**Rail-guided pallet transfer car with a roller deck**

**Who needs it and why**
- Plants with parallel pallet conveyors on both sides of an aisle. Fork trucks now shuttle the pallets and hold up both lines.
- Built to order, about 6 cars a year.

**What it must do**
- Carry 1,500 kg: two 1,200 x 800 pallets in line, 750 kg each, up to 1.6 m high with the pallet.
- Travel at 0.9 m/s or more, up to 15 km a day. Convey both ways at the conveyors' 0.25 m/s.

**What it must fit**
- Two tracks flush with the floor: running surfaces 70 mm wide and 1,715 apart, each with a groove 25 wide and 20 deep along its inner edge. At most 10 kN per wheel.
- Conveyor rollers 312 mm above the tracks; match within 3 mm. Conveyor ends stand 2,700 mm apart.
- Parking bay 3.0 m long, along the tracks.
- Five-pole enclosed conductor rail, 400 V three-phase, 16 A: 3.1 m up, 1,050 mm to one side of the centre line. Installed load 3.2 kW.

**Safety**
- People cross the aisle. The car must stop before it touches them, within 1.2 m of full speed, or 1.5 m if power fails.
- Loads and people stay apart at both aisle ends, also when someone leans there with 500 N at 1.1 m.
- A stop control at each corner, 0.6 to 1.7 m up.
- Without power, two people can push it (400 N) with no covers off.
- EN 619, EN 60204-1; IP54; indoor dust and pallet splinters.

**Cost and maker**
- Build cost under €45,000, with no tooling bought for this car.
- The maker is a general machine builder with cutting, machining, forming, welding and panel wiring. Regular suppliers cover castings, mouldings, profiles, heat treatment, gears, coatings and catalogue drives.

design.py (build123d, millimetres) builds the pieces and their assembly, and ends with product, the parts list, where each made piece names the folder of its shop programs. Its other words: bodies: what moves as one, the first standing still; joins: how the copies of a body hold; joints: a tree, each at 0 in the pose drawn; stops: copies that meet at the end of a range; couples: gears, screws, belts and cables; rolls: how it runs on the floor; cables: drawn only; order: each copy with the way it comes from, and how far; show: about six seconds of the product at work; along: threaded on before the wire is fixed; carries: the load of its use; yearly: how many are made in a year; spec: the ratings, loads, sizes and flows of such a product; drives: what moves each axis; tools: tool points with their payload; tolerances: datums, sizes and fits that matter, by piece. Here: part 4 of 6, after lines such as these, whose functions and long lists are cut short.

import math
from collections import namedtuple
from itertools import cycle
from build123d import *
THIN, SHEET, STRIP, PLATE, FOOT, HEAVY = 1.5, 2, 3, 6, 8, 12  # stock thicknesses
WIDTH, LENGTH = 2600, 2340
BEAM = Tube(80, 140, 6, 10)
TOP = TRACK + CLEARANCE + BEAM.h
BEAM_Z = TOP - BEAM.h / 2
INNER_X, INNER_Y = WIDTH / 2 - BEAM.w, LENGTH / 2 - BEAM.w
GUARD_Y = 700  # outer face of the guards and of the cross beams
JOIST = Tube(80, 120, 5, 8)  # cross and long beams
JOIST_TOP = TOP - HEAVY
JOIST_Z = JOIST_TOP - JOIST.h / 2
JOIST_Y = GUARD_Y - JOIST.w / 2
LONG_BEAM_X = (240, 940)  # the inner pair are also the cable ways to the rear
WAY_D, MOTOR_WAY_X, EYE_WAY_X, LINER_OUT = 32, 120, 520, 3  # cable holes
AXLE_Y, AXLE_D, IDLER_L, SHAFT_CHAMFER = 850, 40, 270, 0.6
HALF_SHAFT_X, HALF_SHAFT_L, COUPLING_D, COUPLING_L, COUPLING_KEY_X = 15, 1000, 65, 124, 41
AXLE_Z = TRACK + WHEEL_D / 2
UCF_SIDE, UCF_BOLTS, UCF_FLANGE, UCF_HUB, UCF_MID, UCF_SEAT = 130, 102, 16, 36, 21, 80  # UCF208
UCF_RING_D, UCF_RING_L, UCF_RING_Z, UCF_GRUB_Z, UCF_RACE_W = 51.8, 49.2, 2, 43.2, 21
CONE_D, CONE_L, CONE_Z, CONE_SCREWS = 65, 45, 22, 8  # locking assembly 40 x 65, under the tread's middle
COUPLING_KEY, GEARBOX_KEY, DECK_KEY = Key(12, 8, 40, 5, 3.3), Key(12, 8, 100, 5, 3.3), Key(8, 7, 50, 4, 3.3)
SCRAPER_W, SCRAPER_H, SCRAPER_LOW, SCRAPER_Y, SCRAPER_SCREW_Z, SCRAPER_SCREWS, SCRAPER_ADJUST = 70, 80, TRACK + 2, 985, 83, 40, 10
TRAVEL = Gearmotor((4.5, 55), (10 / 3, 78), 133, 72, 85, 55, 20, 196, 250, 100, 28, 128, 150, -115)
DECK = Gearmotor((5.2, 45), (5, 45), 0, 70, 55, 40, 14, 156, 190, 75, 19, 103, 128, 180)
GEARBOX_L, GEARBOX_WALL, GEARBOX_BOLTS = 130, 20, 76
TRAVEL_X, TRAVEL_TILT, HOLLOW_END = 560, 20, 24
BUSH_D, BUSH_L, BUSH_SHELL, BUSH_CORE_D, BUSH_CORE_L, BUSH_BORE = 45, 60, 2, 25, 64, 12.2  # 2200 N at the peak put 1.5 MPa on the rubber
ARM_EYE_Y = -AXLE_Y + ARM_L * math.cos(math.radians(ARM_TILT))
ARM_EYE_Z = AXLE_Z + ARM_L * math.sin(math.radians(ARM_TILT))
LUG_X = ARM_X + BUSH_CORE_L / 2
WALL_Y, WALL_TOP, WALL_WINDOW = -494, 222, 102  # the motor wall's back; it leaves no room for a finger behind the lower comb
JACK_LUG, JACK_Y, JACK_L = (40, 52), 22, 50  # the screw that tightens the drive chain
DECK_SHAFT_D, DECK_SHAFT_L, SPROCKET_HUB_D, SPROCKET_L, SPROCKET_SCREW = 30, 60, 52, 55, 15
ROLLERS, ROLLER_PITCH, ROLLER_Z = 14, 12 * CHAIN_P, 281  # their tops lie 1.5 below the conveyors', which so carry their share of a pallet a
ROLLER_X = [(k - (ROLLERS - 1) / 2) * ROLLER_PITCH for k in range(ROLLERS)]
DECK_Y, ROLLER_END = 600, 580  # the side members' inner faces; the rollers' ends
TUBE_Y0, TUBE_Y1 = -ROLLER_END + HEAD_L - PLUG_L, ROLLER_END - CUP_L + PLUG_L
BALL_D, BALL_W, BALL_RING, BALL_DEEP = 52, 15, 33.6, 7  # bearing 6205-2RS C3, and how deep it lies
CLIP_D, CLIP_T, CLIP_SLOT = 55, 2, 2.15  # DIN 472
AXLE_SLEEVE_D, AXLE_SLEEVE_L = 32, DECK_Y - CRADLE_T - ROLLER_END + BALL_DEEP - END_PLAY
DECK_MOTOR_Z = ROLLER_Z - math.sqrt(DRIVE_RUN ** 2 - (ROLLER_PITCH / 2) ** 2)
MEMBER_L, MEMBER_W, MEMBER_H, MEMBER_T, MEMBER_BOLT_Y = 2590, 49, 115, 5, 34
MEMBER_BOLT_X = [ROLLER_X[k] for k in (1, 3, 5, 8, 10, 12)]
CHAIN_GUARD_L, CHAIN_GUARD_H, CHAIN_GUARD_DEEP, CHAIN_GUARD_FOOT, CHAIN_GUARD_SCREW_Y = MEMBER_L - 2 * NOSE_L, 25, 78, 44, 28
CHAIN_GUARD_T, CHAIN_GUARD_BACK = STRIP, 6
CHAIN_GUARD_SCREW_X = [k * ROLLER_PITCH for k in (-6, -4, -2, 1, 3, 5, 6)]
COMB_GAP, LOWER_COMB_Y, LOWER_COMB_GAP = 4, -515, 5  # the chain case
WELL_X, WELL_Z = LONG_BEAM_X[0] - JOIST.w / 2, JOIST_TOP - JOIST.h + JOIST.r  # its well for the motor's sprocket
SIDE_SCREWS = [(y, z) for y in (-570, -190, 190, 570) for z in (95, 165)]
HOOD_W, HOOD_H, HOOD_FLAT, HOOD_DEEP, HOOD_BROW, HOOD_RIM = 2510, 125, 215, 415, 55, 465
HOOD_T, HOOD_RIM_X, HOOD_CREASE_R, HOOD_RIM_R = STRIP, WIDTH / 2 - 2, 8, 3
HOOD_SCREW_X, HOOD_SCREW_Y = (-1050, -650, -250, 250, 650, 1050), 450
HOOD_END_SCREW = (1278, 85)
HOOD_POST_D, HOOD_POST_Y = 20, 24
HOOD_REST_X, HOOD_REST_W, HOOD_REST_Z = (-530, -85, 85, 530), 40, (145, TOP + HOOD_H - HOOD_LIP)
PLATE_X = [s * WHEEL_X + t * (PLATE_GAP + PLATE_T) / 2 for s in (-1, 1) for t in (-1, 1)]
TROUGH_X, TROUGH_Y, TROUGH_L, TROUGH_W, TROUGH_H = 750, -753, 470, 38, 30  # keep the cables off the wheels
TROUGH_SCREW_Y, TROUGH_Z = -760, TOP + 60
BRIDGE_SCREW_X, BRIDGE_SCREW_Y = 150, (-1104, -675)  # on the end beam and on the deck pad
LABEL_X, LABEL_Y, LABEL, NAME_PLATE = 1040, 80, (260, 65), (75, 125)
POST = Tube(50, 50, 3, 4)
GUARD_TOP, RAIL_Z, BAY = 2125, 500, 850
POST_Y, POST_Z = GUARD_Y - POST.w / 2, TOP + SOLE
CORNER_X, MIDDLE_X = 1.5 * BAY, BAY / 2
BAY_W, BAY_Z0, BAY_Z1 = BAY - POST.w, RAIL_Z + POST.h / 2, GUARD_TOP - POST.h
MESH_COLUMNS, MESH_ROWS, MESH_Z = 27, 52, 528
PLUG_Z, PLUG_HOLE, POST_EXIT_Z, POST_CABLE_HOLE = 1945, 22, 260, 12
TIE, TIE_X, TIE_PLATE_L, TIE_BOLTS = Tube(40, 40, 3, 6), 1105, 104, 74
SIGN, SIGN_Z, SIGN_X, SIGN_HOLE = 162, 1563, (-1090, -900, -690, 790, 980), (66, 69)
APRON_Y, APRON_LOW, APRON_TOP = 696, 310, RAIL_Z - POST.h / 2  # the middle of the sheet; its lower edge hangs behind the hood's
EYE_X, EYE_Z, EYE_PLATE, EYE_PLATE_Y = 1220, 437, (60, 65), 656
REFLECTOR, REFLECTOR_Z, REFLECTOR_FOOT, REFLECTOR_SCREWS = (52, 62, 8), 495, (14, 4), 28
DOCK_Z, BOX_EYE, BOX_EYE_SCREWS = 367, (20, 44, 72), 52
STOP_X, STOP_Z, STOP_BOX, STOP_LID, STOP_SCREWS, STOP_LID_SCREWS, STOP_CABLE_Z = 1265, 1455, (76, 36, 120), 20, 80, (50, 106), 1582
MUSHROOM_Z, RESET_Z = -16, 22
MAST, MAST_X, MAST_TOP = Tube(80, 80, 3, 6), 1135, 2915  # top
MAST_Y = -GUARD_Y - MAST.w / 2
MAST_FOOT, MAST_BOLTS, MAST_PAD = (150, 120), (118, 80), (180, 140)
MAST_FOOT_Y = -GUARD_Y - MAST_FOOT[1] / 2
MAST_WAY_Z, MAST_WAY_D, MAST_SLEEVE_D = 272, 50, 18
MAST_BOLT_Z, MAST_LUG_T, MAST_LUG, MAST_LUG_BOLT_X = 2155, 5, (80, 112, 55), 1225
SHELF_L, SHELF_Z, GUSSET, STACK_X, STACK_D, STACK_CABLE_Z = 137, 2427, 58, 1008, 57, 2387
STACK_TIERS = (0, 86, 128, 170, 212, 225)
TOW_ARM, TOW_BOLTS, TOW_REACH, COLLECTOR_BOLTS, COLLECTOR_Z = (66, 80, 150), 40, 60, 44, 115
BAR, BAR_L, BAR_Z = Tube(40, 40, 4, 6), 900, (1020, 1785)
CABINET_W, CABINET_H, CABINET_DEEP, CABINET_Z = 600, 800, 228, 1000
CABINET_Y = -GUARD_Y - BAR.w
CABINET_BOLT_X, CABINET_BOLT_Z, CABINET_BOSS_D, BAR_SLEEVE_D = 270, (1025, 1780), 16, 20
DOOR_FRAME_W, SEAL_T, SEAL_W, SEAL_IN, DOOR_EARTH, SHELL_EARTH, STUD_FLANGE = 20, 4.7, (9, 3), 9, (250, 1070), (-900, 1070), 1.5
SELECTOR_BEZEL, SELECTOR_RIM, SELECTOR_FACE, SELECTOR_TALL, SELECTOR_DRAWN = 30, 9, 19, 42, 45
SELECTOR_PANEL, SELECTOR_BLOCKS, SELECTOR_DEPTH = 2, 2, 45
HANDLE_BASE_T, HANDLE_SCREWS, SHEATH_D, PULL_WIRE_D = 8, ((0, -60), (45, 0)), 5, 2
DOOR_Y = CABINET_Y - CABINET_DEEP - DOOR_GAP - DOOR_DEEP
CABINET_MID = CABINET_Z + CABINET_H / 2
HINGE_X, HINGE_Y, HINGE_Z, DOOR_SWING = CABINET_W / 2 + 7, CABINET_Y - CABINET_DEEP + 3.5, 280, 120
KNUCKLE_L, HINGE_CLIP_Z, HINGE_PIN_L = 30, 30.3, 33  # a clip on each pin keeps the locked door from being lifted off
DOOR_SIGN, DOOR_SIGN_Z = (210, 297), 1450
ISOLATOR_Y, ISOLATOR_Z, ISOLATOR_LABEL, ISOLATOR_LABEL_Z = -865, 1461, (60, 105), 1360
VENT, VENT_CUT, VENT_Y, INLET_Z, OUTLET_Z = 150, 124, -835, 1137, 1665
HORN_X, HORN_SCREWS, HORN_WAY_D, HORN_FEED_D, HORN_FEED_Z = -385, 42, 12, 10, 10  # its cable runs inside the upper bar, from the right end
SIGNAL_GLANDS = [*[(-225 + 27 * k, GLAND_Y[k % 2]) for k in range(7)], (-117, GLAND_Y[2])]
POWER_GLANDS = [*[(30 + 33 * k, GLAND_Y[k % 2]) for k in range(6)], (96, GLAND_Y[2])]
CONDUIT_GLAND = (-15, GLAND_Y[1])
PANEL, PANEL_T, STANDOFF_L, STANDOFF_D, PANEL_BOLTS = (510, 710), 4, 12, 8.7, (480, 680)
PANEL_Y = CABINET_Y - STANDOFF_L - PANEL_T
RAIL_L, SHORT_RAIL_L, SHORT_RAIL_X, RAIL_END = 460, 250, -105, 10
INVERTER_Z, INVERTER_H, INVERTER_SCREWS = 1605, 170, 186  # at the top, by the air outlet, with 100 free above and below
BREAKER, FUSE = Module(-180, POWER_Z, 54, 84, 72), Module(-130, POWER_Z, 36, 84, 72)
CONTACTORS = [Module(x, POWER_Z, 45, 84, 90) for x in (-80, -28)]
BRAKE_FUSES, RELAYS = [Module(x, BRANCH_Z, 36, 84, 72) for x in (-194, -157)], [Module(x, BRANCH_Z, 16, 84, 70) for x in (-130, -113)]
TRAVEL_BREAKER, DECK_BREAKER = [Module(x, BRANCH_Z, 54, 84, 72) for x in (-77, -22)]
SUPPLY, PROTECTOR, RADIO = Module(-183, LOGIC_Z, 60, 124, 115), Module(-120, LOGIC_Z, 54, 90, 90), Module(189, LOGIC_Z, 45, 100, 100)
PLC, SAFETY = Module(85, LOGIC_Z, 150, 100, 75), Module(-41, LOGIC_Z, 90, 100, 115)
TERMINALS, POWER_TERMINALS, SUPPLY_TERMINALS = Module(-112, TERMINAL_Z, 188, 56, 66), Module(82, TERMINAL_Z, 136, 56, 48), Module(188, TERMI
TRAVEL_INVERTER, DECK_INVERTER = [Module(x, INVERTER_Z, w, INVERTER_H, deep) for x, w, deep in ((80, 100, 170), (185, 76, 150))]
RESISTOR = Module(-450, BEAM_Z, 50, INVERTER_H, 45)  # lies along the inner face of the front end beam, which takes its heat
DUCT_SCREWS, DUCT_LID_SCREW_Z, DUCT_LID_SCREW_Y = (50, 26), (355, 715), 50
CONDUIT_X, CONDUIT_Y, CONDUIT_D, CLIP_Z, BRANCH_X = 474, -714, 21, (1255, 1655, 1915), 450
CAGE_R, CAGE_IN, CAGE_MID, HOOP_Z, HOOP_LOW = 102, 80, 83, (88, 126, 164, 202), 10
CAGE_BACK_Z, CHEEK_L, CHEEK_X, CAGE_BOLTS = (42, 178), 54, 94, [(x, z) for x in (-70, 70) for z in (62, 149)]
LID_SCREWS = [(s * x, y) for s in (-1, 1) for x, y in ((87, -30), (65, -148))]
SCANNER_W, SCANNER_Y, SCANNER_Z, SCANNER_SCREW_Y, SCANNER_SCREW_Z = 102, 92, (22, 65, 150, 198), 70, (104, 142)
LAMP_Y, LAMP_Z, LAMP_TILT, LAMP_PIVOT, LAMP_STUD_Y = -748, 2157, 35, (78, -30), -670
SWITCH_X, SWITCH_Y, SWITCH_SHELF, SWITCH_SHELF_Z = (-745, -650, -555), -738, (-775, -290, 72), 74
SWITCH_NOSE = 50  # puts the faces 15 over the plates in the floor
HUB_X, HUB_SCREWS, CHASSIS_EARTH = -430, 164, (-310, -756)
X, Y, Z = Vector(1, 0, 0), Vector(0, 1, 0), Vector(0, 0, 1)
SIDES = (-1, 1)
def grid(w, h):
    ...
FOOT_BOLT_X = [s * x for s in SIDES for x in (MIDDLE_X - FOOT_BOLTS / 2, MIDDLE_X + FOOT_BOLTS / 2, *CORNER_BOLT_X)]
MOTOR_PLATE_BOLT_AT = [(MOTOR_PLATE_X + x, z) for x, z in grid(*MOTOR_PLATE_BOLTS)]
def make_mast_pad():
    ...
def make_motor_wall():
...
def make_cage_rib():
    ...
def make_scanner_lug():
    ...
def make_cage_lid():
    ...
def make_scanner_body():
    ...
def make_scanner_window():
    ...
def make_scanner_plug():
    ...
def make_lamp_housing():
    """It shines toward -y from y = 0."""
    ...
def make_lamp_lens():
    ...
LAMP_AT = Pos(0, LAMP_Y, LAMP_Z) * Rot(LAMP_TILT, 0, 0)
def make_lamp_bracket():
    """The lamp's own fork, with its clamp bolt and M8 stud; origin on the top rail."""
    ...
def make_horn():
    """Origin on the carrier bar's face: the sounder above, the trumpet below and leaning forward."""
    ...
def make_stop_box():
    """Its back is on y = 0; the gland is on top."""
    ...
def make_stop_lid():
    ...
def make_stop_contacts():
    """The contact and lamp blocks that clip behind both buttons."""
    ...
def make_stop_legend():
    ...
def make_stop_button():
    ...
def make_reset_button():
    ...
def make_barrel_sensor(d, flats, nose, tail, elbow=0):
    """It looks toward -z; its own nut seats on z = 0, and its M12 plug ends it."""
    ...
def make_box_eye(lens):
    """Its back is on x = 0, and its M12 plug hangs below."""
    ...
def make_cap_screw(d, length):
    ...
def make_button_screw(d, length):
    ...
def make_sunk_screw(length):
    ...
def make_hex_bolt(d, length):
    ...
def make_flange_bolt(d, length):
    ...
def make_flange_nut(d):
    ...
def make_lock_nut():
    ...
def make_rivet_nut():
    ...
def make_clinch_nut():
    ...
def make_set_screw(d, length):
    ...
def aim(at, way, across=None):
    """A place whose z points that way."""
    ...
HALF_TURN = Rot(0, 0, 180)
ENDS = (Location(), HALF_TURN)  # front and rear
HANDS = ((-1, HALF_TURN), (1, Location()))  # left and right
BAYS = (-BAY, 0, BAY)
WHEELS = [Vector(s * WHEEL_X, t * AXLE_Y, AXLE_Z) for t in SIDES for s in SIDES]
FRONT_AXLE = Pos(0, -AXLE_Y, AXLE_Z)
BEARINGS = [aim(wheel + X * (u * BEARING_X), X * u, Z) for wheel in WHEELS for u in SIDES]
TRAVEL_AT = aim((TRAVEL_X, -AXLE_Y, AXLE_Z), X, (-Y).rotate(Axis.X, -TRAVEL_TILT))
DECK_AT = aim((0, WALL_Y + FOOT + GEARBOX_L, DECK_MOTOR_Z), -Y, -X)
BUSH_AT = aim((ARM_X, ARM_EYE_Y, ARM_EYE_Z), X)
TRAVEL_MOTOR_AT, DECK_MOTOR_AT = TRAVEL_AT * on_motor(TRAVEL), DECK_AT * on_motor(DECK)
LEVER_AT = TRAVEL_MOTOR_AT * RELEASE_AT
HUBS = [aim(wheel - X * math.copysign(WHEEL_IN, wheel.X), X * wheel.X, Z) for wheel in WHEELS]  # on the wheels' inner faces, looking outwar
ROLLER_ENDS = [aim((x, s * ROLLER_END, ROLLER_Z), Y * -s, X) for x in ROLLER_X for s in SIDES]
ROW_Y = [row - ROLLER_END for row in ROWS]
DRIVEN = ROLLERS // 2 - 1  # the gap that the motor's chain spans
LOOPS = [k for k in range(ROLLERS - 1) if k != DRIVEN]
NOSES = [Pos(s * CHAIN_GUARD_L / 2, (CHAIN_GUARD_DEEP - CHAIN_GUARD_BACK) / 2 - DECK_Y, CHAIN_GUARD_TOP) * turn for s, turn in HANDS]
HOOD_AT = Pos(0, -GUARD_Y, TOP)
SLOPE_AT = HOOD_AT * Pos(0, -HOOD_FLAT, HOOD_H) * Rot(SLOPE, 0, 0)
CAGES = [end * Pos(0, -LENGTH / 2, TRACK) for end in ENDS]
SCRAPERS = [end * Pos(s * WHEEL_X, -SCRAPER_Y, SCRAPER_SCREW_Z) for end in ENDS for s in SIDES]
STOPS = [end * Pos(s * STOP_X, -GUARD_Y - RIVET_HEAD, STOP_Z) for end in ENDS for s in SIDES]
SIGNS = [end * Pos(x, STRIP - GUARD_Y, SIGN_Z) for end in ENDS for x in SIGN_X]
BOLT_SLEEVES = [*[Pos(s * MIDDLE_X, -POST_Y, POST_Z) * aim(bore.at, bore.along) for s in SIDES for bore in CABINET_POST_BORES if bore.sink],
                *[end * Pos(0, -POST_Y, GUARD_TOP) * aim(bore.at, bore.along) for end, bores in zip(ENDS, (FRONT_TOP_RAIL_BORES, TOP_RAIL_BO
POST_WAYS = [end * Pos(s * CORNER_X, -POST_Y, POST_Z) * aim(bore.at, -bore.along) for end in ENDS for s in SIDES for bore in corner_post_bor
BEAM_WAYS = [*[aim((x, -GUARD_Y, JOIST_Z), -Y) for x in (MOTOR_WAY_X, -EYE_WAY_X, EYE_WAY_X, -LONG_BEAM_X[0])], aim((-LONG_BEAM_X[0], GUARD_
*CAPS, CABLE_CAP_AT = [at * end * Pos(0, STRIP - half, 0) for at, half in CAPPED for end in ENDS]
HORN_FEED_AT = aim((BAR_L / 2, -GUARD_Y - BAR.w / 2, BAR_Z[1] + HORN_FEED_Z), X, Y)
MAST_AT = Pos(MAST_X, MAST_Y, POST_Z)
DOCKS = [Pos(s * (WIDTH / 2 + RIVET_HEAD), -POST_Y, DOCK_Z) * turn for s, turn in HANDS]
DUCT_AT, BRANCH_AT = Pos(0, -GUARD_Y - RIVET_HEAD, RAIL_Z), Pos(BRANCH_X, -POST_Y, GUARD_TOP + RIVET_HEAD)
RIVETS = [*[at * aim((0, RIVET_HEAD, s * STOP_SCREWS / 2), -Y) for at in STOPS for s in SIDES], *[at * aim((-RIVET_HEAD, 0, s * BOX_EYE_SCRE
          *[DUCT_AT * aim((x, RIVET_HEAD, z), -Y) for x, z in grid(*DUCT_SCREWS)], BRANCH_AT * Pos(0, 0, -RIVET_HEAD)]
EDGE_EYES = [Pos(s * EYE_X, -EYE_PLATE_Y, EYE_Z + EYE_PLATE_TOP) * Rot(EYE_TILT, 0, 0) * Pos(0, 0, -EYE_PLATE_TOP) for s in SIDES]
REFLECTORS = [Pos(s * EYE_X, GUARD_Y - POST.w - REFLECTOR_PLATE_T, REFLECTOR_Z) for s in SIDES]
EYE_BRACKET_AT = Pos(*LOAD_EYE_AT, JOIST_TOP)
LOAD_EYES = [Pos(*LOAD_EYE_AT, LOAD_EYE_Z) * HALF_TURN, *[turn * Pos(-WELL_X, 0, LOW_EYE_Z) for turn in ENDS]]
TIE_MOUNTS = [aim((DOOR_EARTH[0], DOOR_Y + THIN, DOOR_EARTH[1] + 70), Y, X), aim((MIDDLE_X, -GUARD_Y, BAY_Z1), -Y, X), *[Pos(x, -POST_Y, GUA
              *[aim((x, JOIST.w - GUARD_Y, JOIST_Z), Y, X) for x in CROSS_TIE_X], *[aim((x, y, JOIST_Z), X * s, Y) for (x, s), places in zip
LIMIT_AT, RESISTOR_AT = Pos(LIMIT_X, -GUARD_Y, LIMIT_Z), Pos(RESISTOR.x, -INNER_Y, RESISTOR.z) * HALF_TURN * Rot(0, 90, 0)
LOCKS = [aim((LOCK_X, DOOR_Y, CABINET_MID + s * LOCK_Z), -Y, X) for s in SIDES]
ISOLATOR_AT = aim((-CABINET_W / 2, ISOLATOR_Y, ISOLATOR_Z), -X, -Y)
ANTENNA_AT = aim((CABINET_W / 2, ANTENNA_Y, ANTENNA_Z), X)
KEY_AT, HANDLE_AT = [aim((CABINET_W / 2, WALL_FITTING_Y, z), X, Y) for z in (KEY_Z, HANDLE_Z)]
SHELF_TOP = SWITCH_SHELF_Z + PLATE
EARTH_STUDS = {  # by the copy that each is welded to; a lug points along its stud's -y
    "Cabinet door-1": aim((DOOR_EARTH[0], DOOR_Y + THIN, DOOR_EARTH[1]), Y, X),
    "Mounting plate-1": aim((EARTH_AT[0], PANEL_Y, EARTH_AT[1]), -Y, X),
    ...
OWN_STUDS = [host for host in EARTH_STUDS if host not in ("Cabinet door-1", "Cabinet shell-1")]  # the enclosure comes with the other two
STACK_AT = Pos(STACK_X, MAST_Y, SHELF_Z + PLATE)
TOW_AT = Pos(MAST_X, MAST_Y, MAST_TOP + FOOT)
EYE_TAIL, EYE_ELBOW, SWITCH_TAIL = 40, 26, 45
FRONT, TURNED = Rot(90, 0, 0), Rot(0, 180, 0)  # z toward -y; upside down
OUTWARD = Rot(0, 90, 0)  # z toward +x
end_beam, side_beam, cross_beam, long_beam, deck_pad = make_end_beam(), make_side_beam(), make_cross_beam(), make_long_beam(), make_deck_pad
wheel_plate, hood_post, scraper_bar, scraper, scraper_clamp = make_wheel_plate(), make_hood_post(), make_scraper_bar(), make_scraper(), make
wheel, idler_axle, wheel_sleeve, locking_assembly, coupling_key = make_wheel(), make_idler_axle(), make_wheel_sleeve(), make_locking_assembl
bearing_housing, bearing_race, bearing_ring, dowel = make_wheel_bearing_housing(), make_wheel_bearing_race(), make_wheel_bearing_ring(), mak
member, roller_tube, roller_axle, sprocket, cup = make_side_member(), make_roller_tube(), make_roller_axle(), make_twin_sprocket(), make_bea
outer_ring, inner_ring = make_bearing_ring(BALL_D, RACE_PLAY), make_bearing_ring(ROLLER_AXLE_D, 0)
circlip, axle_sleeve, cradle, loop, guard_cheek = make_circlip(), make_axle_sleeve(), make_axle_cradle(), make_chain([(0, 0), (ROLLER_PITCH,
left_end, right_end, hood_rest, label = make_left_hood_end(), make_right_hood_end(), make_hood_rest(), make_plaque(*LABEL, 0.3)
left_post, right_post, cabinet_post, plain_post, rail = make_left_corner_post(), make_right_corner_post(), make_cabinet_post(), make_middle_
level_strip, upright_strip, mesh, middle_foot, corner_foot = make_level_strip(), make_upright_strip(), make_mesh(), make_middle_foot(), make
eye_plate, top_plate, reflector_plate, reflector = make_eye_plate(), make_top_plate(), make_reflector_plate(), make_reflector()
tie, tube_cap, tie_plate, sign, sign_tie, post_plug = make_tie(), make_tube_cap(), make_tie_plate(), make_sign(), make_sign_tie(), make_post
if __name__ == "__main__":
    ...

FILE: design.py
    bolt_sleeve, post_grommet, way_liner = make_bolt_sleeve(), make_grommet(POST_CABLE_HOLE, POST.wall, 8), make_liner()
    plain_apron, eye_apron = make_apron(), make_eye_apron()
    trough, trough_post, chain_tray, guard_end, bar_sleeve, cabinet_boss = make_cable_trough(), make_trough_post(), make_chain_tray(), make_chain_guard_end(), make_bar_sleeve(), make_cabinet_boss()
    rivet_nut, clinch_nut, hinge_clip, earth_stud, earth_nut, tie_mount = make_rivet_nut(), make_clinch_nut(), make_hinge_clip(), make_earth_stud(), make_flange_nut(5), make_plaque(28, 28, 3)
    pin_half, eye_half, lock_housing, lock_spindle, lock_cam = make_hinge_pin_half(), make_hinge_eye_half(), make_lock_housing(), make_lock_spindle(), make_lock_cam()
    small_gland, large_gland, mounting_rail, standoff, earth_lug = make_gland(16), make_gland(20), make_mounting_rail(RAIL_L), make_ring(STANDOFF_D, 6, STANDOFF_L), make_earth_lug()
    short_rail, contactor, relay, brake_fuse, conduit_clip = make_mounting_rail(SHORT_RAIL_L), make_module(CONTACTORS[0], 4), make_module(RELAYS[0], 2), make_module(BRAKE_FUSES[0], 2), make_conduit_clip()
    cage_back, cheek, cage_hoop, top_hoop, rib, scanner_lug, cage_lid = make_cage_back(), make_cage_cheek(), make_cage_hoop(), make_top_hoop(), make_cage_rib(), make_scanner_lug(), make_cage_lid()
    scanner_body, scanner_window, scanner_plug = make_scanner_body(), make_scanner_window(), make_scanner_plug()
    lamp, lens, lamp_bracket = make_lamp_housing(), make_lamp_lens(), make_lamp_bracket()
    stop_box, stop_lid, contacts, legend, stop_button, reset_button = make_stop_box(), make_stop_lid(), make_stop_contacts(), make_stop_legend(), make_stop_button(), make_reset_button()
    edge_eye, docking_eye, floor_switch = make_barrel_sensor(18, 24, 25, EYE_TAIL, EYE_ELBOW), make_box_eye(X), make_barrel_sensor(30, 36, SWITCH_NOSE, SWITCH_TAIL)
    load_eye, bridge = make_box_eye(Z), make_cable_bridge()
    tiers = [STACK_AT * Pos(0, 0, low) * make_stack_tier(high - low, high == STACK_TIERS[-1]) for low, high in zip(STACK_TIERS[1:], STACK_TIERS[2:])]
    nut_16, nut_18, nut_20, nut_22, nut_30 = [make_nut(*size) for size in ((16, 22, 5), (18, 24, 4), (20, 26, 6), (22, 27, 5), (30, 36, 5))]
    button_4x6, button_4x8, button_4x10, button_4x12, button_4x16 = [make_button_screw(4, length) for length in (6, 8, 10, 12, 16)]
    button_5x8, button_5x10, button_5x12, button_6x10, button_6x20 = [make_button_screw(*size) for size in ((5, 8), (5, 10), (5, 12), (6, 10), (6, 20))]
    cap_4x25, cap_4x30, cap_6x12, cap_8x16, cap_10x16 = [make_cap_screw(*size) for size in ((4, 25), (4, 30), (6, 12), (8, 16), (10, 16))]
    flange_8x16, flange_8x20, flange_8x25, flange_8x70, flange_10x20, flange_12x25 = [make_flange_bolt(*size) for size in ((8, 16), (8, 20), (8, 25), (8, 70), (10, 20), (12, 25))]
    hex_14x30, sunk_8x100, grub, nut_8 = make_hex_bolt(14, 30), make_sunk_screw(100), make_set_screw(8, 8), make_flange_nut(8)

    assembly = Compound(children=[
        *[end * Pos(0, (BEAM.w - LENGTH) / 2, BEAM_Z) * end_beam for end in ENDS],  # End beam
        *[end * Rot(0, 0, -90) * Pos(0, (BEAM.w - WIDTH) / 2, BEAM_Z) * side_beam for end in ENDS],  # Side beam
        *[end * Pos(0, -JOIST_Y, JOIST_Z) * cross_beam for end in ENDS],  # Cross beam
        *[Pos(s * x, 0, JOIST_Z) * Rot(0, 0, -90 * s) * long_beam for x in LONG_BEAM_X for s in SIDES],  # Long beam
        *[end * Pos(0, -GUARD_Y, JOIST_TOP) * deck_pad for end in ENDS],  # Deck pad
        *[end * Pos(x, -AXLE_Y, AXLE_Z) * wheel_plate for end in ENDS for x in PLATE_X],  # Wheel plate
        *[end * HOOD_AT * Pos(x, -HOOD_POST_Y, 0) * hood_post for end in ENDS for x in PLATE_X],  # Hood post
        *[end * Pos(x, -GUARD_Y, 0) * hood_rest for end in ENDS for x in HOOD_REST_X],  # Hood rest
        Pos(MAST_X, MAST_FOOT_Y, JOIST_TOP) * make_mast_pad(),  # Mast pad-1
        Pos(0, WALL_Y, DECK_MOTOR_Z) * make_motor_wall(),  # Motor wall-1
        Pos(0, WALL_Y, WALL_TOP) * make_jack_lug(),  # Jack lug-1
        Pos(LUG_X, ARM_EYE_Y, ARM_EYE_Z) * make_torque_lug(),  # Torque lug-1
        Pos(HUB_X, SWITCH_Y, SWITCH_SHELF_Z) * make_switch_shelf(),  # Switch shelf-1
        EYE_BRACKET_AT * make_load_eye_bracket(),  # Load eye bracket-1
        *[at * way_liner for at in BEAM_WAYS],  # Cable way liner
        aim((MOTOR_WAY_X, WALL_Y, JOIST_Z), Y) * large_gland,  # Motor wall gland-1
        *[Pos(s * (INNER_X + WELL_X - 1) / 2, (LOWER_COMB_Y - DECK_Y) / 2, JOIST_TOP) * chain_tray for s in SIDES],  # Chain tray
        Pos(0, LOWER_COMB_Y, ROLLER_Z) * make_lower_comb(),  # Lower comb-1
        Pos(0, (JOIST.w - GUARD_Y + WALL_Y - HEAVY) / 2, WELL_Z) * make_well_floor(),  # Well floor-1
        *[end * Pos(x, TROUGH_SCREW_Y, TOP) * trough_post for end in ENDS for x in PLATE_X],  # Trough post
        *[end * Pos(s * TROUGH_X, TROUGH_Y, TROUGH_Z) * trough for end in ENDS for s in SIDES],  # Cable trough
        *[end * Pos(x, TROUGH_SCREW_Y, TROUGH_Z + SHEET) * button_6x10 for end in ENDS for x in PLATE_X],  # Trough screw with thread lock
        *[end * Pos(0, 0, TOP) * bridge for end in ENDS],  # Cable bridge
        *[end * Pos(s * BRIDGE_SCREW_X, y, TOP + SHEET) * button_6x10 for end in ENDS for y in BRIDGE_SCREW_Y for s in SIDES],  # Bridge screw with thread lock
        *[at * scraper_bar for at in SCRAPERS],  # Scraper bar
        *[at * Pos(0, -FOOT, 0) * scraper for at in SCRAPERS],  # Track scraper
        *[at * Pos(0, -FOOT - STRIP, 0) * scraper_clamp for at in SCRAPERS],  # Scraper clamp
        *[at * Pos(s * SCRAPER_SCREWS / 2, -FOOT - STRIP, 0) * FRONT * button_6x20 for at in SCRAPERS for s in SIDES],  # Scraper screw with thread lock

        *[at * wheel for at in HUBS],  # Wheel
        *[at * Pos(0, 0, CONE_Z) * locking_assembly for at in HUBS],  # Locking assembly
        FRONT_AXLE * make_left_drive_shaft(),  # Left drive shaft-1
        FRONT_AXLE * make_right_drive_shaft(),  # Right drive shaft-1
        FRONT_AXLE * aim((0, 0, 0), X, Z) * make_shaft_coupling(),  # Shaft coupling-1
        *[FRONT_AXLE * Pos(s * COUPLING_KEY_X, 0, AXLE_D / 2 - COUPLING_KEY.sunk) * coupling_key for s in SIDES],  # Coupling key
        *[FRONT_AXLE * Pos(s * COUPLING_KEY_X, 0, AXLE_D / 2 - COUPLING_KEY.sunk + COUPLING_KEY.h + 8) * grub for s in SIDES],  # Coupling grub screw
        *[Pos(at) * idler_axle for at in WHEELS[2:]],  # Idler axle
        FRONT_AXLE * Pos(GEARBOX_KEY_X, 0, AXLE_D / 2 - GEARBOX_KEY.sunk) * make_key(GEARBOX_KEY),  # Gearbox key-1
        *[at * TURNED * wheel_sleeve for at in HUBS],  # Wheel sleeve
        *[at * bearing_housing for at in BEARINGS],  # Wheel bearing housing
        *[at * bearing_race for at in BEARINGS],  # Wheel bearing outer ring
        *[at * bearing_ring for at in BEARINGS],  # Wheel bearing inner ring
        *[at * aim((AXLE_D / 2 + 8, 0, z), X) * grub for at, z in (*[(at, UCF_GRUB_Z) for at in BEARINGS], (TRAVEL_AT, GEARBOX_L + HOLLOW_END - 8))],  # Grub screw
        *[at * Pos(x, y, UCF_FLANGE) * hex_14x30 for at in BEARINGS for x, y in grid(UCF_BOLTS, UCF_BOLTS)],  # Bearing bolt with thread lock
        *[at * Pos(x, y, UCF_FLANGE) * dowel for at in BEARINGS for x, y in DOWELS],  # Bearing dowel
        TRAVEL_AT * make_travel_housing(),  # Travel gearbox housing-1
        TRAVEL_AT * make_travel_output(),  # Travel gearbox output-1
        TRAVEL_AT * make_layshaft(TRAVEL),  # Travel gearbox layshaft-1
        TRAVEL_MOTOR_AT * make_motor_stator(TRAVEL),  # Travel motor stator-1
        TRAVEL_MOTOR_AT * make_travel_rotor(),  # Travel motor rotor-1
        TRAVEL_MOTOR_AT * make_travel_brake(),  # Travel brake-1
        LEVER_AT * make_release_lever(),  # Travel brake lever-1
        TRAVEL_MOTOR_AT * make_travel_cowl(),  # Travel motor cowl-1
        TRAVEL_MOTOR_AT * make_travel_encoder(),  # Travel encoder-1
        TRAVEL_AT * Pos(0, 0, GEARBOX_L) * make_torque_arm(),  # Torque arm-1
        *[TRAVEL_AT * Pos(x, y, GEARBOX_L + FOOT) * flange_8x20 for x, y in grid(GEARBOX_BOLTS, GEARBOX_BOLTS)],  # Torque arm bolt
        BUSH_AT * make_torque_eye(),  # Torque eye-1
        BUSH_AT * make_bush_layer(BUSH_D, BUSH_D - 2 * BUSH_SHELL, BUSH_L),  # Torque bush shell-1
        BUSH_AT * make_bush_layer(BUSH_D - 2 * BUSH_SHELL, BUSH_CORE_D, BUSH_L),  # Torque bush-1
        BUSH_AT * make_bush_layer(BUSH_CORE_D, BUSH_BORE, BUSH_CORE_L),  # Torque bush core-1
        BUSH_AT * Pos(0, 0, -BUSH_CORE_L / 2) * TURNED * make_flange_bolt(12, 100),  # Torque pin bolt-1
        BUSH_AT * Pos(0, 0, BUSH_CORE_L / 2 + HEAVY) * make_lock_nut(),  # Torque pin nut-1

        DECK_AT * make_gearbox_housing(DECK),  # Deck gearbox housing-1
        DECK_AT * make_deck_output(),  # Deck gearbox output-1
        DECK_AT * make_layshaft(DECK),  # Deck gearbox layshaft-1
        DECK_MOTOR_AT * make_motor_stator(DECK),  # Deck motor stator-1
        DECK_MOTOR_AT * make_motor_rotor(DECK),  # Deck motor rotor-1
        DECK_MOTOR_AT * make_motor_brake(DECK),  # Deck brake-1
        DECK_MOTOR_AT * make_motor_cowl(DECK),  # Deck motor cowl-1
        Pos(0, WALL_Y, DECK_MOTOR_Z) * make_motor_plate(),  # Motor plate-1
        *[DECK_AT * Pos(x, y, GEARBOX_L + FOOT) * flange_8x20 for x, y in grid(GEARBOX_BOLTS, GEARBOX_BOLTS)],  # Deck gearbox bolt
        *[aim((x, WALL_Y + FOOT, DECK_MOTOR_Z + z), Y) * flange_8x20 for x, z in MOTOR_PLATE_BOLT_AT],  # Motor plate bolt
        Pos(0, WALL_Y + JACK_Y, DECK_MOTOR_Z + DECK.r_out + JACK_L) * make_hex_bolt(10, JACK_L),  # Jack screw-1
        Pos(0, WALL_Y + JACK_Y, WALL_TOP + HEAVY) * make_nut(10, 16, 8.4),  # Jack nut-1
        DECK_AT * aim((0, DECK_KEY.sunk - DECK_SHAFT_D / 2, DECK_KEY_Z), -Y, Z) * make_key(DECK_KEY),  # Sprocket key-1
        aim((0, ROW_Y[0], DECK_MOTOR_Z), -Y, Z) * make_motor_sprocket(),  # Motor sprocket-1
        Pos(0, ROW_Y[0] + SPROCKET_SCREW, DECK_MOTOR_Z + DECK_SHAFT_D / 2 + DECK_KEY.h - DECK_KEY.sunk + 8) * make_set_screw(6, 8),  # Sprocket set screw-1
        *[end * Pos(0, -DECK_Y, TOP) * member for end in ENDS],  # Deck side member
        *[end * Pos(0, -DECK_Y, ROLLER_Z) * cradle for end in ENDS],  # Axle cradle
        *[end * Pos(x, -DECK_Y - MEMBER_BOLT_Y, TOP + MEMBER_T) * cap_10x16 for end in ENDS for x in MEMBER_BOLT_X],  # Deck bolt with thread lock
        *[aim((x, TUBE_Y0, ROLLER_Z), Y, X) * roller_tube for x in ROLLER_X],  # Roller tube
        *[at * sprocket for at in ROLLER_ENDS[::2]],  # Twin sprocket
        *[at * cup for at in ROLLER_ENDS[1::2]],  # Bearing cup
        *[aim((x, 0, ROLLER_Z), Y, X) * roller_axle for x in ROLLER_X],  # Roller axle
        *[at * Pos(0, 0, BALL_DEEP) * outer_ring for at in ROLLER_ENDS],  # Roller bearing outer ring
        *[at * Pos(0, 0, BALL_DEEP) * inner_ring for at in ROLLER_ENDS],  # Roller bearing inner ring
        *[at * Pos(0, 0, BALL_DEEP - CLIP_T) * circlip for at in ROLLER_ENDS],  # Circlip
        *[at * Pos(0, 0, BALL_DEEP - AXLE_SLEEVE_L) * axle_sleeve for at in ROLLER_ENDS],  # Axle sleeve
        *[aim((x, s * (DECK_Y + MEMBER_T), ROLLER_Z), Y * s, X) * flange_12x25 for x in ROLLER_X for s in SIDES],  # Axle bolt
        *[aim((ROLLER_X[k], ROW_Y[k % 2], ROLLER_Z), -Y, X) * loop for k in LOOPS],  # Roller chain
        aim((ROLLER_X[DRIVEN], ROW_Y[0], ROLLER_Z), -Y, X) * make_chain([(0, 0), (ROLLER_PITCH, 0), (ROLLER_PITCH / 2, DECK_MOTOR_Z - ROLLER_Z)]),  # Drive chain-1
        Pos(0, -DECK_Y, TOP + MEMBER_H) * make_chain_guard(),  # Chain guard-1
        Pos(0, CHAIN_GUARD_DEEP - DECK_Y, ROLLER_Z) * make_chain_comb(),  # Chain comb-1
        *[at * guard_end for at in NOSES],  # Chain guard end
        *[Pos(0, (CHAIN_GUARD_T - CHAIN_GUARD_DEEP - CHAIN_GUARD_BACK) / 2, 0) * at * guard_cheek for at in NOSES],  # Chain guard cheek
        *[Pos(x, -DECK_Y - CHAIN_GUARD_SCREW_Y, TOP + MEMBER_H + CHAIN_GUARD_T) * button_5x8 for x in CHAIN_GUARD_SCREW_X],  # Chain guard screw with thread lock
        Pos(-WIDTH / 2, 0, 0) * make_left_side_cover(),  # Left side cover-1
        Pos(WIDTH / 2, 0, 0) * make_right_side_cover(),  # Right side cover-1
        *[turn * aim((WIDTH / 2 + STRIP, y, z), X) * button_6x10 for _, turn in HANDS for y, z in SIDE_SCREWS],  # Side cover screw with thread lock

        HOOD_AT * make_front_hood(),  # Front hood-1
        HALF_TURN * HOOD_AT * make_rear_hood(),  # Rear hood-1
        *[end * HOOD_AT * Pos(-HOOD_W / 2, 0, 0) * left_end for end in ENDS],  # Left hood end
        *[end * HOOD_AT * Pos(HOOD_W / 2, 0, 0) * right_end for end in ENDS],  # Right hood end
        *[end * HOOD_AT * Pos(x, -y, HOOD_T) * button_6x10 for end in ENDS for x, y in (*[(x, HOOD_SCREW_Y) for x in HOOD_SCREW_X], *[(s * HOOD_END_SCREW[0], HOOD_END_SCREW[1]) for s in SIDES])],  # Hood screw with thread lock
        *[end * HOOD_AT * Pos(x, -HOOD_POST_Y, HOOD_H) * flange_10x20 for end in ENDS for x in PLATE_X],  # Hood bolt
        *[SLOPE_AT * Pos(s * LABEL_X, -LABEL_Y, 0) * label for s in SIDES],  # Warning label
        SLOPE_AT * Pos(0, -LABEL_Y, 0) * make_plaque(*NAME_PLATE, 0.8),  # Rating plate-1

        *[end * Pos(-CORNER_X, -POST_Y, POST_Z) * left_post for end in ENDS],  # Left corner post
        *[end * Pos(CORNER_X, -POST_Y, POST_Z) * right_post for end in ENDS],  # Right corner post
        *[Pos(s * MIDDLE_X, -POST_Y, POST_Z) * cabinet_post for s in SIDES],  # Cabinet post
        *[HALF_TURN * Pos(s * MIDDLE_X, -POST_Y, POST_Z) * plain_post for s in SIDES],  # Middle post
        Pos(0, -POST_Y, GUARD_TOP) * make_front_top_rail(),  # Front top rail-1

        HALF_TURN * Pos(0, -POST_Y, GUARD_TOP) * make_rear_top_rail(),  # Rear top rail-1
        Pos(0, -POST_Y, RAIL_Z) * make_duct_rail(),  # Duct rail-1
        *[end * Pos(x, -POST_Y, RAIL_Z) * rail for end, bays in zip(ENDS, (BAYS[::2], BAYS)) for x in bays],  # Lower rail
        *[HALF_TURN * Pos(x, -APRON_Y, APRON_TOP) * plain_apron for x in BAYS],  # Apron
        *[Pos(s * BAY, -APRON_Y, APRON_TOP) * turn * eye_apron for s, turn in HANDS],  # Eye apron
        Pos(0, -APRON_Y, APRON_TOP) * make_duct_apron(),  # Duct apron-1
        *[at * bolt_sleeve for at in BOLT_SLEEVES],  # Bolt sleeve
        *[at * post_grommet for at in POST_WAYS],  # Post grommet
        *[at * rivet_nut for at in RIVETS],  # Rivet nut
        *[end * aim((x, STRIP / 2 - GUARD_Y, z), -Y, way) * level_strip for end in ENDS for x in BAYS for z, way in ((BAY_Z0, X), (BAY_Z1, -X))],  # Level strip
        *[end * aim((x + s * BAY_W / 2, STRIP / 2 - GUARD_Y, (BAY_Z0 + BAY_Z1) / 2), -Y, Z * s) * upright_strip for end in ENDS for x in BAYS for s in SIDES],  # Upright strip
        *[end * Pos(x, STRIP - GUARD_Y, MESH_Z) * mesh for end in ENDS for x in BAYS],  # Mesh panel
        *[end * Pos(s * MIDDLE_X, -POST_Y, TOP) * middle_foot for end in ENDS for s in SIDES],  # Middle foot
        *[end * Pos(s * CORNER_X, -POST_Y, TOP) * turn * corner_foot for end in ENDS for s, turn in HANDS],  # Corner foot
        *[end * Pos(x, -POST_Y, POST_Z) * flange_10x20 for end in ENDS for x in FOOT_BOLT_X],  # Foot bolt
        *[at * eye_plate for at in EDGE_EYES],  # Eye plate
        *[Pos(s * (CORNER_X - POST.w / 2), -EYE_PLATE_Y - STRIP / 2, BAY_Z1) * turn * top_plate for s, turn in HANDS],  # Top corner plate
        *[Pos(s * EYE_X, GUARD_Y - POST.w, EYE_Z) * reflector_plate for s in SIDES],  # Reflector plate
        *[at * reflector for at in REFLECTORS],  # Reflector
        *[at * Pos(s * REFLECTOR_SCREWS / 2, -REFLECTOR_FOOT[1], REFLECTOR_FOOT[0] / 2) * FRONT * button_4x8 for at in REFLECTORS for s in SIDES],  # Reflector screw with nylon patch
        *[Pos(s * TIE_X, 0, GUARD_TOP + PLATE + TIE.h / 2) * tie for s in SIDES],  # Tie
        *[at * tube_cap for at in CAPS],  # Tube cap
        CABLE_CAP_AT * make_cable_cap(),  # Cable cap-1
        *[Pos(s * TIE_X, t * POST_Y, GUARD_TOP) * tie_plate for s in SIDES for t in SIDES],  # Tie plate
        *[Pos(x, y, GUARD_TOP + t) * flange_8x70 for x, y, t in (*[(x, s * POST_Y, PLATE) for s in SIDES for x in TIE_BOLT_X], (MAST_LUG_BOLT_X, -POST_Y, MAST_LUG_T))],  # Top rail bolt
        *[Pos(x, y, BAY_Z1) * TURNED * nut_8 for x, y in (*[(x, s * POST_Y) for s in SIDES for x in TIE_BOLT_X], (MAST_LUG_BOLT_X, -POST_Y), *[(0, s * -LAMP_STUD_Y) for s in SIDES])],  # Top rail nut
        *[end * Pos(s * CORNER_X, -GUARD_Y, PLUG_Z) * FRONT * post_plug for end in ENDS for s in SIDES],  # Hole plug
        *[at * sign for at in SIGNS],  # Safety sign
        *[at * Pos(x, 0, z) * Rot(0, 180 * (z < 0), 0) * sign_tie for at in SIGNS for x, z in grid(2 * SIGN_HOLE[0], 2 * SIGN_HOLE[1])],  # Cable tie

        MAST_AT * make_mast(),  # Mast-1
        MAST_AT * aim(MAST_BORES[1].at, X) * make_mast_sleeve(),  # Mast sleeve-1
        MAST_AT * aim(MAST_BORES[0].at, -X) * make_grommet(MAST_WAY_D, MAST.wall, 46),  # Mast grommet-1
        MAST_AT * aim(MAST_BORES[2].at, -X) * make_grommet(MAST_BORES[2].d, MAST.wall, 10),  # Stack cable grommet-1
        TOW_AT * Pos(*MAST_CAP_WAY) * large_gland,  # Mast gland-1
        Pos(MAST_X, MAST_FOOT_Y, TOP) * make_mast_foot(),  # Mast foot-1
        Pos(MAST_X, MAST_Y, MAST_TOP) * make_mast_cap(),  # Mast cap-1
        Pos(MAST_X - MAST.w / 2, MAST_Y, SHELF_Z) * make_lamp_shelf(),  # Lamp shelf-1
        Pos(MAST_X - MAST.w / 2, MAST_Y + 26, SHELF_Z) * make_shelf_gusset(),  # Shelf gusset-1
        *[Pos(MAST_X + x, MAST_FOOT_Y + y, POST_Z) * flange_10x20 for x, y in grid(*MAST_BOLTS)],  # Mast foot bolt
        Pos(MAST_X + MAST.w / 2, -GUARD_Y, GUARD_TOP) * make_mast_lug(),  # Mast lug-1
        aim((MAST_X - MAST.w / 2, MAST_Y, MAST_BOLT_Z), -X) * make_hex_bolt(10, 100),  # Mast bolt-1
        aim((MAST_X + MAST.w / 2 + MAST_LUG_T, MAST_Y, MAST_BOLT_Z), X) * make_flange_nut(10),  # Mast nut-1
        TOW_AT * make_towing_arm(),  # Towing arm-1
        *[TOW_AT * Pos(TOW_BOLT_X, s * TOW_BOLTS / 2, MAST_LUG_T) * flange_8x16 for s in SIDES],  # Towing arm bolt
        TOW_AT * Pos(-TOW_REACH, 0, COLLECTOR_Z) * make_collector(),  # Current collector-1
        *[TOW_AT * Pos(MAST_LUG_T - TOW_REACH, s * COLLECTOR_BOLTS / 2, COLLECTOR_Z) * OUTWARD * flange_8x25 for s in SIDES],  # Collector bolt
        STACK_AT * make_stack_base(),  # Stack light base-1
        tiers[0],  # Stack light green-1
        tiers[1],  # Stack light amber-1
        tiers[2],  # Stack light red-1
        tiers[3],  # Stack light cap-1
        STACK_AT * Pos(0, 0, -PLATE) * TURNED * nut_20,  # Stack light nut-1

        Pos(0, -GUARD_Y - BAR.w / 2, BAR_Z[0]) * make_lower_carrier_bar(),  # Lower carrier bar-1
        Pos(0, -GUARD_Y - BAR.w / 2, BAR_Z[1]) * make_upper_carrier_bar(),  # Upper carrier bar-1
        *[Pos(s * MIDDLE_X, CABINET_Y, z) * FRONT * bar_sleeve for z in BAR_Z for s in SIDES],  # Bar sleeve
        *[Pos(s * CABINET_BOLT_X, CABINET_Y, z) * FRONT * cabinet_boss for z in CABINET_BOLT_Z for s in SIDES],  # Cabinet boss
        *[Pos(s * MIDDLE_X, CABINET_Y, z) * FRONT * sunk_8x100 for z in BAR_Z for s in SIDES],  # Carrier bar screw
        *[aim((s * MIDDLE_X, POST.w - GUARD_Y, z), Y) * nut_8 for z in BAR_Z for s in SIDES],  # Carrier bar nut
        Pos(0, CABINET_Y, CABINET_MID) * make_cabinet_shell(),  # Cabinet shell-1
        *[Pos(s * CABINET_BOLT_X, CABINET_Y - THIN, z) * FRONT * cap_8x16 for z in CABINET_BOLT_Z for s in SIDES],  # Cabinet bolt with thread lock
        Pos(0, DOOR_Y, CABINET_MID) * make_door(),  # Cabinet door-1
        Pos(0, DOOR_Y, CABINET_MID) * make_door_seal(),  # Door seal-1
        EARTH_STUDS["Cabinet door-1"] * earth_stud,  # Door earth stud-1
        *[EARTH_STUDS[host] * earth_stud for host in OWN_STUDS],  # Earth stud
        EARTH_STUDS["Cabinet shell-1"] * earth_stud,  # Shell earth stud-1
        *[at * Pos(0, 0, STUD_FLANGE) * earth_lug for at in EARTH_STUDS.values()],  # Earth lug
        *[at * Pos(0, 0, STUD_FLANGE + LUG_T) * earth_nut for at in EARTH_STUDS.values()],  # Earth nut
        ANTENNA_AT * make_antenna(),  # Antenna-1
        ANTENNA_AT * Pos(0, 0, -THIN) * TURNED * nut_16,  # Antenna nut-1
        KEY_AT * make_key_switch_head(),  # Back-off switch head-1
        KEY_AT * Rot(0, 0, SELECTOR_DRAWN) * make_key_switch_lock(),  # Back-off switch lock-1
        KEY_AT * Pos(0, 0, SELECTOR_PANEL - THIN) * make_key_switch_nut(),  # Back-off switch nut-1
        KEY_AT * make_key_switch_contacts(),  # Back-off switch contacts-1
        HANDLE_AT * make_handle_base(),  # Release handle base-1
        HANDLE_AT * make_release_handle(),  # Release handle-1
        *[HANDLE_AT * Pos(x, y, -THIN) * TURNED * button_5x8 for x, y in HANDLE_SCREWS],  # Handle screw with thread lock
        Pos(0, DOOR_Y, DOOR_SIGN_Z) * FRONT * make_plaque(*DOOR_SIGN, 1),  # Door sign-1
        Pos(15 - CABINET_W / 2, DOOR_Y, CABINET_Z + CABINET_H - 15) * FRONT * make_plaque(22, 22, 1.5),  # Door badge-1
        *[Pos(HINGE_X, HINGE_Y, CABINET_MID + s * HINGE_Z) * pin_half for s in SIDES],  # Hinge pin half
        *[Pos(HINGE_X, HINGE_Y, CABINET_MID + s * HINGE_Z) * eye_half for s in SIDES],  # Hinge eye half
        *[Pos(HINGE_X, HINGE_Y, CABINET_MID + s * HINGE_Z + HINGE_CLIP_Z) * HALF_TURN * hinge_clip for s in SIDES],  # Hinge clip
        *[at * lock_housing for at in LOCKS],  # Lock housing
        *[at * lock_spindle for at in LOCKS],  # Lock spindle
        *[at * Pos(0, 0, -THIN) * TURNED * nut_22 for at in LOCKS],  # Lock nut
        *[at * lock_cam for at in LOCKS],  # Lock cam
        *[at * Pos(0, 0, CAM_Z - CAM_T) * TURNED * button_4x10 for at in LOCKS],  # Cam screw with thread lock
        ISOLATOR_AT * make_isolator_switch(),  # Isolator switch-1
        ISOLATOR_AT * make_isolator_plate(),  # Isolator plate-1
        ISOLATOR_AT * make_isolator_knob(),  # Isolator knob-1
        ISOLATOR_AT * Pos(0, ISOLATOR_LABEL_Z - ISOLATOR_Z, 0) * make_plaque(*ISOLATOR_LABEL, 0.3),  # Isolator label-1
        aim((-CABINET_W / 2, VENT_Y, INLET_Z), -X, -Y) * make_vent(55),  # Filter fan-1
        aim((CABINET_W / 2, VENT_Y, OUTLET_Z), X, Y) * make_vent(22),  # Outlet filter-1
        *[Pos(x, y, CABINET_Z) * TURNED * small_gland for x, y in SIGNAL_GLANDS],  # Signal gland
        *[Pos(x, y, CABINET_Z + THIN) * nut_16 for x, y in SIGNAL_GLANDS],  # Signal gland nut
        *[Pos(x, y, CABINET_Z) * TURNED * large_gland for x, y in POWER_GLANDS],  # Power gland
        *[Pos(x, y, CABINET_Z + THIN) * nut_20 for x, y in POWER_GLANDS],  # Power gland nut
        Pos(*CONDUIT_GLAND, CABINET_Z) * TURNED * make_gland(32),  # Conduit gland-1
        Pos(*CONDUIT_GLAND, CABINET_Z + THIN) * make_nut(32, 39, 6),  # Conduit gland nut-1
        *[Pos(x, CABINET_Y, CABINET_MID + z) * FRONT * standoff for x, z in grid(*PANEL_BOLTS)],  # Standoff
        Pos(0, PANEL_Y, CABINET_MID) * make_mounting_plate(),  # Mounting plate-1
        *[Pos(x, PANEL_Y, CABINET_MID + z) * FRONT * button_6x10 for x, z in grid(*PANEL_BOLTS)],  # Mounting plate screw with thread lock
        *[Pos(x, PANEL_Y, z) * short_rail for x, z, _ in RAILS[:2]],  # Short mounting rail
        *[Pos(x, PANEL_Y, z) * mounting_rail for x, z, _ in RAILS[2:]],  # Mounting rail
        *[Pos(x, PANEL_Y - t, z) * FRONT * button_4x6 for places, t in ((RAIL_SCREW_AT, 1), (INVERTER_SCREW_AT, 2)) for x, z in places],  # Panel screw with nylon patch
        Pos(BREAKER.x, PANEL_Y, BREAKER.z) * make_module(BREAKER, 3),  # Main breaker-1
        *[Pos(m.x, PANEL_Y, m.z) * contactor for m in CONTACTORS],  # Safety contactor
        Pos(FUSE.x, PANEL_Y, FUSE.z) * make_module(FUSE, 2),  # Control breaker-1
        Pos(TRAVEL_BREAKER.x, PANEL_Y, TRAVEL_BREAKER.z) * make_module(TRAVEL_BREAKER, 3),  # Travel breaker-1
        Pos(DECK_BREAKER.x, PANEL_Y, DECK_BREAKER.z) * make_module(DECK_BREAKER, 3),  # Deck breaker-1
        *[Pos(m.x, PANEL_Y, m.z) * brake_fuse for m in BRAKE_FUSES],  # Brake fuse
        Pos(SUPPLY.x, PANEL_Y, SUPPLY.z) * make_module(SUPPLY, 6),  # Power supply-1
        Pos(PROTECTOR.x, PANEL_Y, PROTECTOR.z) * make_module(PROTECTOR, 8),  # Circuit protector-1
        Pos(RADIO.x, PANEL_Y, RADIO.z) * make_module(RADIO, 2),  # Radio client-1
        Pos(PLC.x, PANEL_Y, PLC.z) * make_module(PLC, 18),  # PLC-1
        Pos(SAFETY.x, PANEL_Y, SAFETY.z) * make_module(SAFETY, 9),  # Safety controller-1
        *[Pos(m.x, PANEL_Y, m.z) * relay for m in RELAYS],  # Brake relay
        Pos(TERMINALS.x, PANEL_Y, TERMINALS.z) * make_module(TERMINALS, 36),  # Terminal strip-1
        Pos(POWER_TERMINALS.x, PANEL_Y, POWER_TERMINALS.z) * make_module(POWER_TERMINALS, 22),  # Power terminal strip-1
        Pos(SUPPLY_TERMINALS.x, PANEL_Y, SUPPLY_TERMINALS.z) * make_module(SUPPLY_TERMINALS, 5),  # Supply terminal block-1
        Pos(TRAVEL_INVERTER.x, PANEL_Y, INVERTER_Z) * make_inverter(TRAVEL_INVERTER),  # Travel inverter-1
        Pos(DECK_INVERTER.x, PANEL_Y, INVERTER_Z) * make_inverter(DECK_INVERTER),  # Deck inverter-1
        RESISTOR_AT * make_inverter(RESISTOR),  # Braking resistor-1
        *[RESISTOR_AT * Pos(0, -2, s * INVERTER_SCREWS / 2) * FRONT * button_4x8 for s in SIDES],  # Resistor screw with thread lock
        DUCT_AT * make_duct(),  # Cable duct-1
        *[DUCT_AT * aim(Vector(bore.at) + bore.along * SHEET, bore.along) * clinch_nut for bore in DUCT_BORES],  # Clinch nut
        *[DUCT_AT * Pos(x, -SHEET, z) * FRONT * button_4x12 for x, z in grid(*DUCT_SCREWS)],  # Duct screw with thread lock
        DUCT_AT * make_duct_lid(),  # Duct lid-1
        *[DUCT_AT * aim(Vector(bore.at) - bore.along * SHEET, -bore.along) * button_4x6 for bore in DUCT_BORES],  # Duct lid screw with thread lock
        *[Pos(CONDUIT_X, CONDUIT_Y, z) * conduit_clip for z in CLIP_Z],  # Conduit clip
        *[at * tie_mount for at in TIE_MOUNTS],  # Tie mount
        BRANCH_AT * make_conduit_branch(),  # Conduit branch-1
        BRANCH_AT * Pos(0, 0, 20) * cap_4x30,  # Branch screw-1
        HORN_FEED_AT * make_conduit_elbow(),  # Conduit elbow-1

        *[at * cage_back for at in CAGES],  # Cage back
        *[at * Pos(s * (CHEEK_X + PLATE / 2), 0, 0) * cheek for at in CAGES for s in SIDES],  # Cage cheek
        *[at * Pos(0, 0, z) * cage_hoop for at in CAGES for z in (HOOP_LOW, *HOOP_Z[:-1])],  # Cage hoop
        *[at * Pos(0, 0, HOOP_Z[-1]) * top_hoop for at in CAGES],  # Top hoop
        *[at * Pos(0, 0, z + FOOT) * rib for at in CAGES for z in HOOP_Z[:-1]],  # Cage rib
        *[at * Pos(s * (SCANNER_W + STRIP) / 2, 0, 0) * scanner_lug for at in CAGES for s in SIDES],  # Scanner lug
        *[at * Pos(x, -PLATE, z) * FRONT * cap_6x12 for at in CAGES for x, z in CAGE_BOLTS],  # Cage bolt with thread lock
        *[at * scanner_body for at in CAGES],  # Safety scanner body
        *[at * Pos(0, -SCANNER_Y, 0) * scanner_window for at in CAGES],  # Safety scanner window
        *[at * scanner_plug for at in CAGES],  # Safety scanner plug
        *[at * aim((s * (SCANNER_W / 2 + STRIP), -SCANNER_SCREW_Y, z), X * s) * button_5x10 for at in CAGES for s in SIDES for z in SCANNER_SCREW_Z],  # Scanner screw with thread lock
        *[at * Pos(0, 0, HOOP_Z[-1] + FOOT) * cage_lid for at in CAGES],  # Cage lid
        *[at * Pos(x, y, HOOP_Z[-1] + FOOT + SHEET) * button_4x8 for at in CAGES for x, y in LID_SCREWS],  # Cage lid screw with thread lock
        LAMP_AT * lamp,  # Front spot lamp-1
        HALF_TURN * LAMP_AT * lamp,  # Rear spot lamp-1
        *[end * LAMP_AT * lens for end in ENDS],  # Spot lamp lens
        *[end * Pos(0, LAMP_STUD_Y, GUARD_TOP) * lamp_bracket for end in ENDS],  # Spot lamp fork
        Pos(HORN_X, CABINET_Y, BAR_Z[1]) * make_horn(),  # Horn-1
        *[Pos(HORN_X + s * HORN_SCREWS / 2, CABINET_Y - 4, BAR_Z[1]) * FRONT * button_4x8 for s in SIDES],  # Horn screw
        *[at * stop_box for at in STOPS],  # Stop box
        *[at * Pos(0, -3, s * STOP_SCREWS / 2) * FRONT * button_4x16 for at in STOPS for s in SIDES],  # Stop box screw
        *[at * Pos(0, -STOP_BOX[1], 0) * stop_lid for at in STOPS],  # Stop box lid
        *[at * contacts for at in STOPS],  # Stop contact block
        *[at * Pos(0, -STOP_BOX[1] - STOP_LID, MUSHROOM_Z) * FRONT * legend for at in STOPS],  # Stop legend
        *[at * Pos(0, -STOP_BOX[1] - STOP_LID, MUSHROOM_Z) * FRONT * stop_button for at in STOPS],  # Emergency stop button
        *[at * Pos(0, -STOP_BOX[1] - STOP_LID, RESET_Z) * FRONT * reset_button for at in STOPS],  # Reset button
        *[at * Pos(x, 4 - STOP_BOX[1] - STOP_LID, z) * FRONT * cap_4x25 for at in STOPS for x, z in grid(*STOP_LID_SCREWS)],  # Stop lid screw
        *[at * Pos(0, -STRIP, 0) * FRONT * edge_eye for at in EDGE_EYES],  # Deck edge eye
        *[at * aim((0, 0, 0), Y) * nut_18 for at in EDGE_EYES],  # Edge eye nut
        *[at * docking_eye for at in DOCKS],  # Docking eye
        *[at * load_eye for at in LOAD_EYES],  # Load eye
        *[at * Pos(BOX_EYE[0], 0, s * BOX_EYE_SCREWS / 2) * OUTWARD * cap_4x30 for at in DOCKS for s in SIDES],  # Docking eye screw
        *[at * Pos(BOX_EYE[0], 0, s * BOX_EYE_SCREWS / 2) * OUTWARD * cap_4x25 for at in LOAD_EYES for s in SIDES],  # Load eye screw
        *[Pos(x, SWITCH_Y, SHELF_TOP) * floor_switch for x in SWITCH_X],  # Position switch
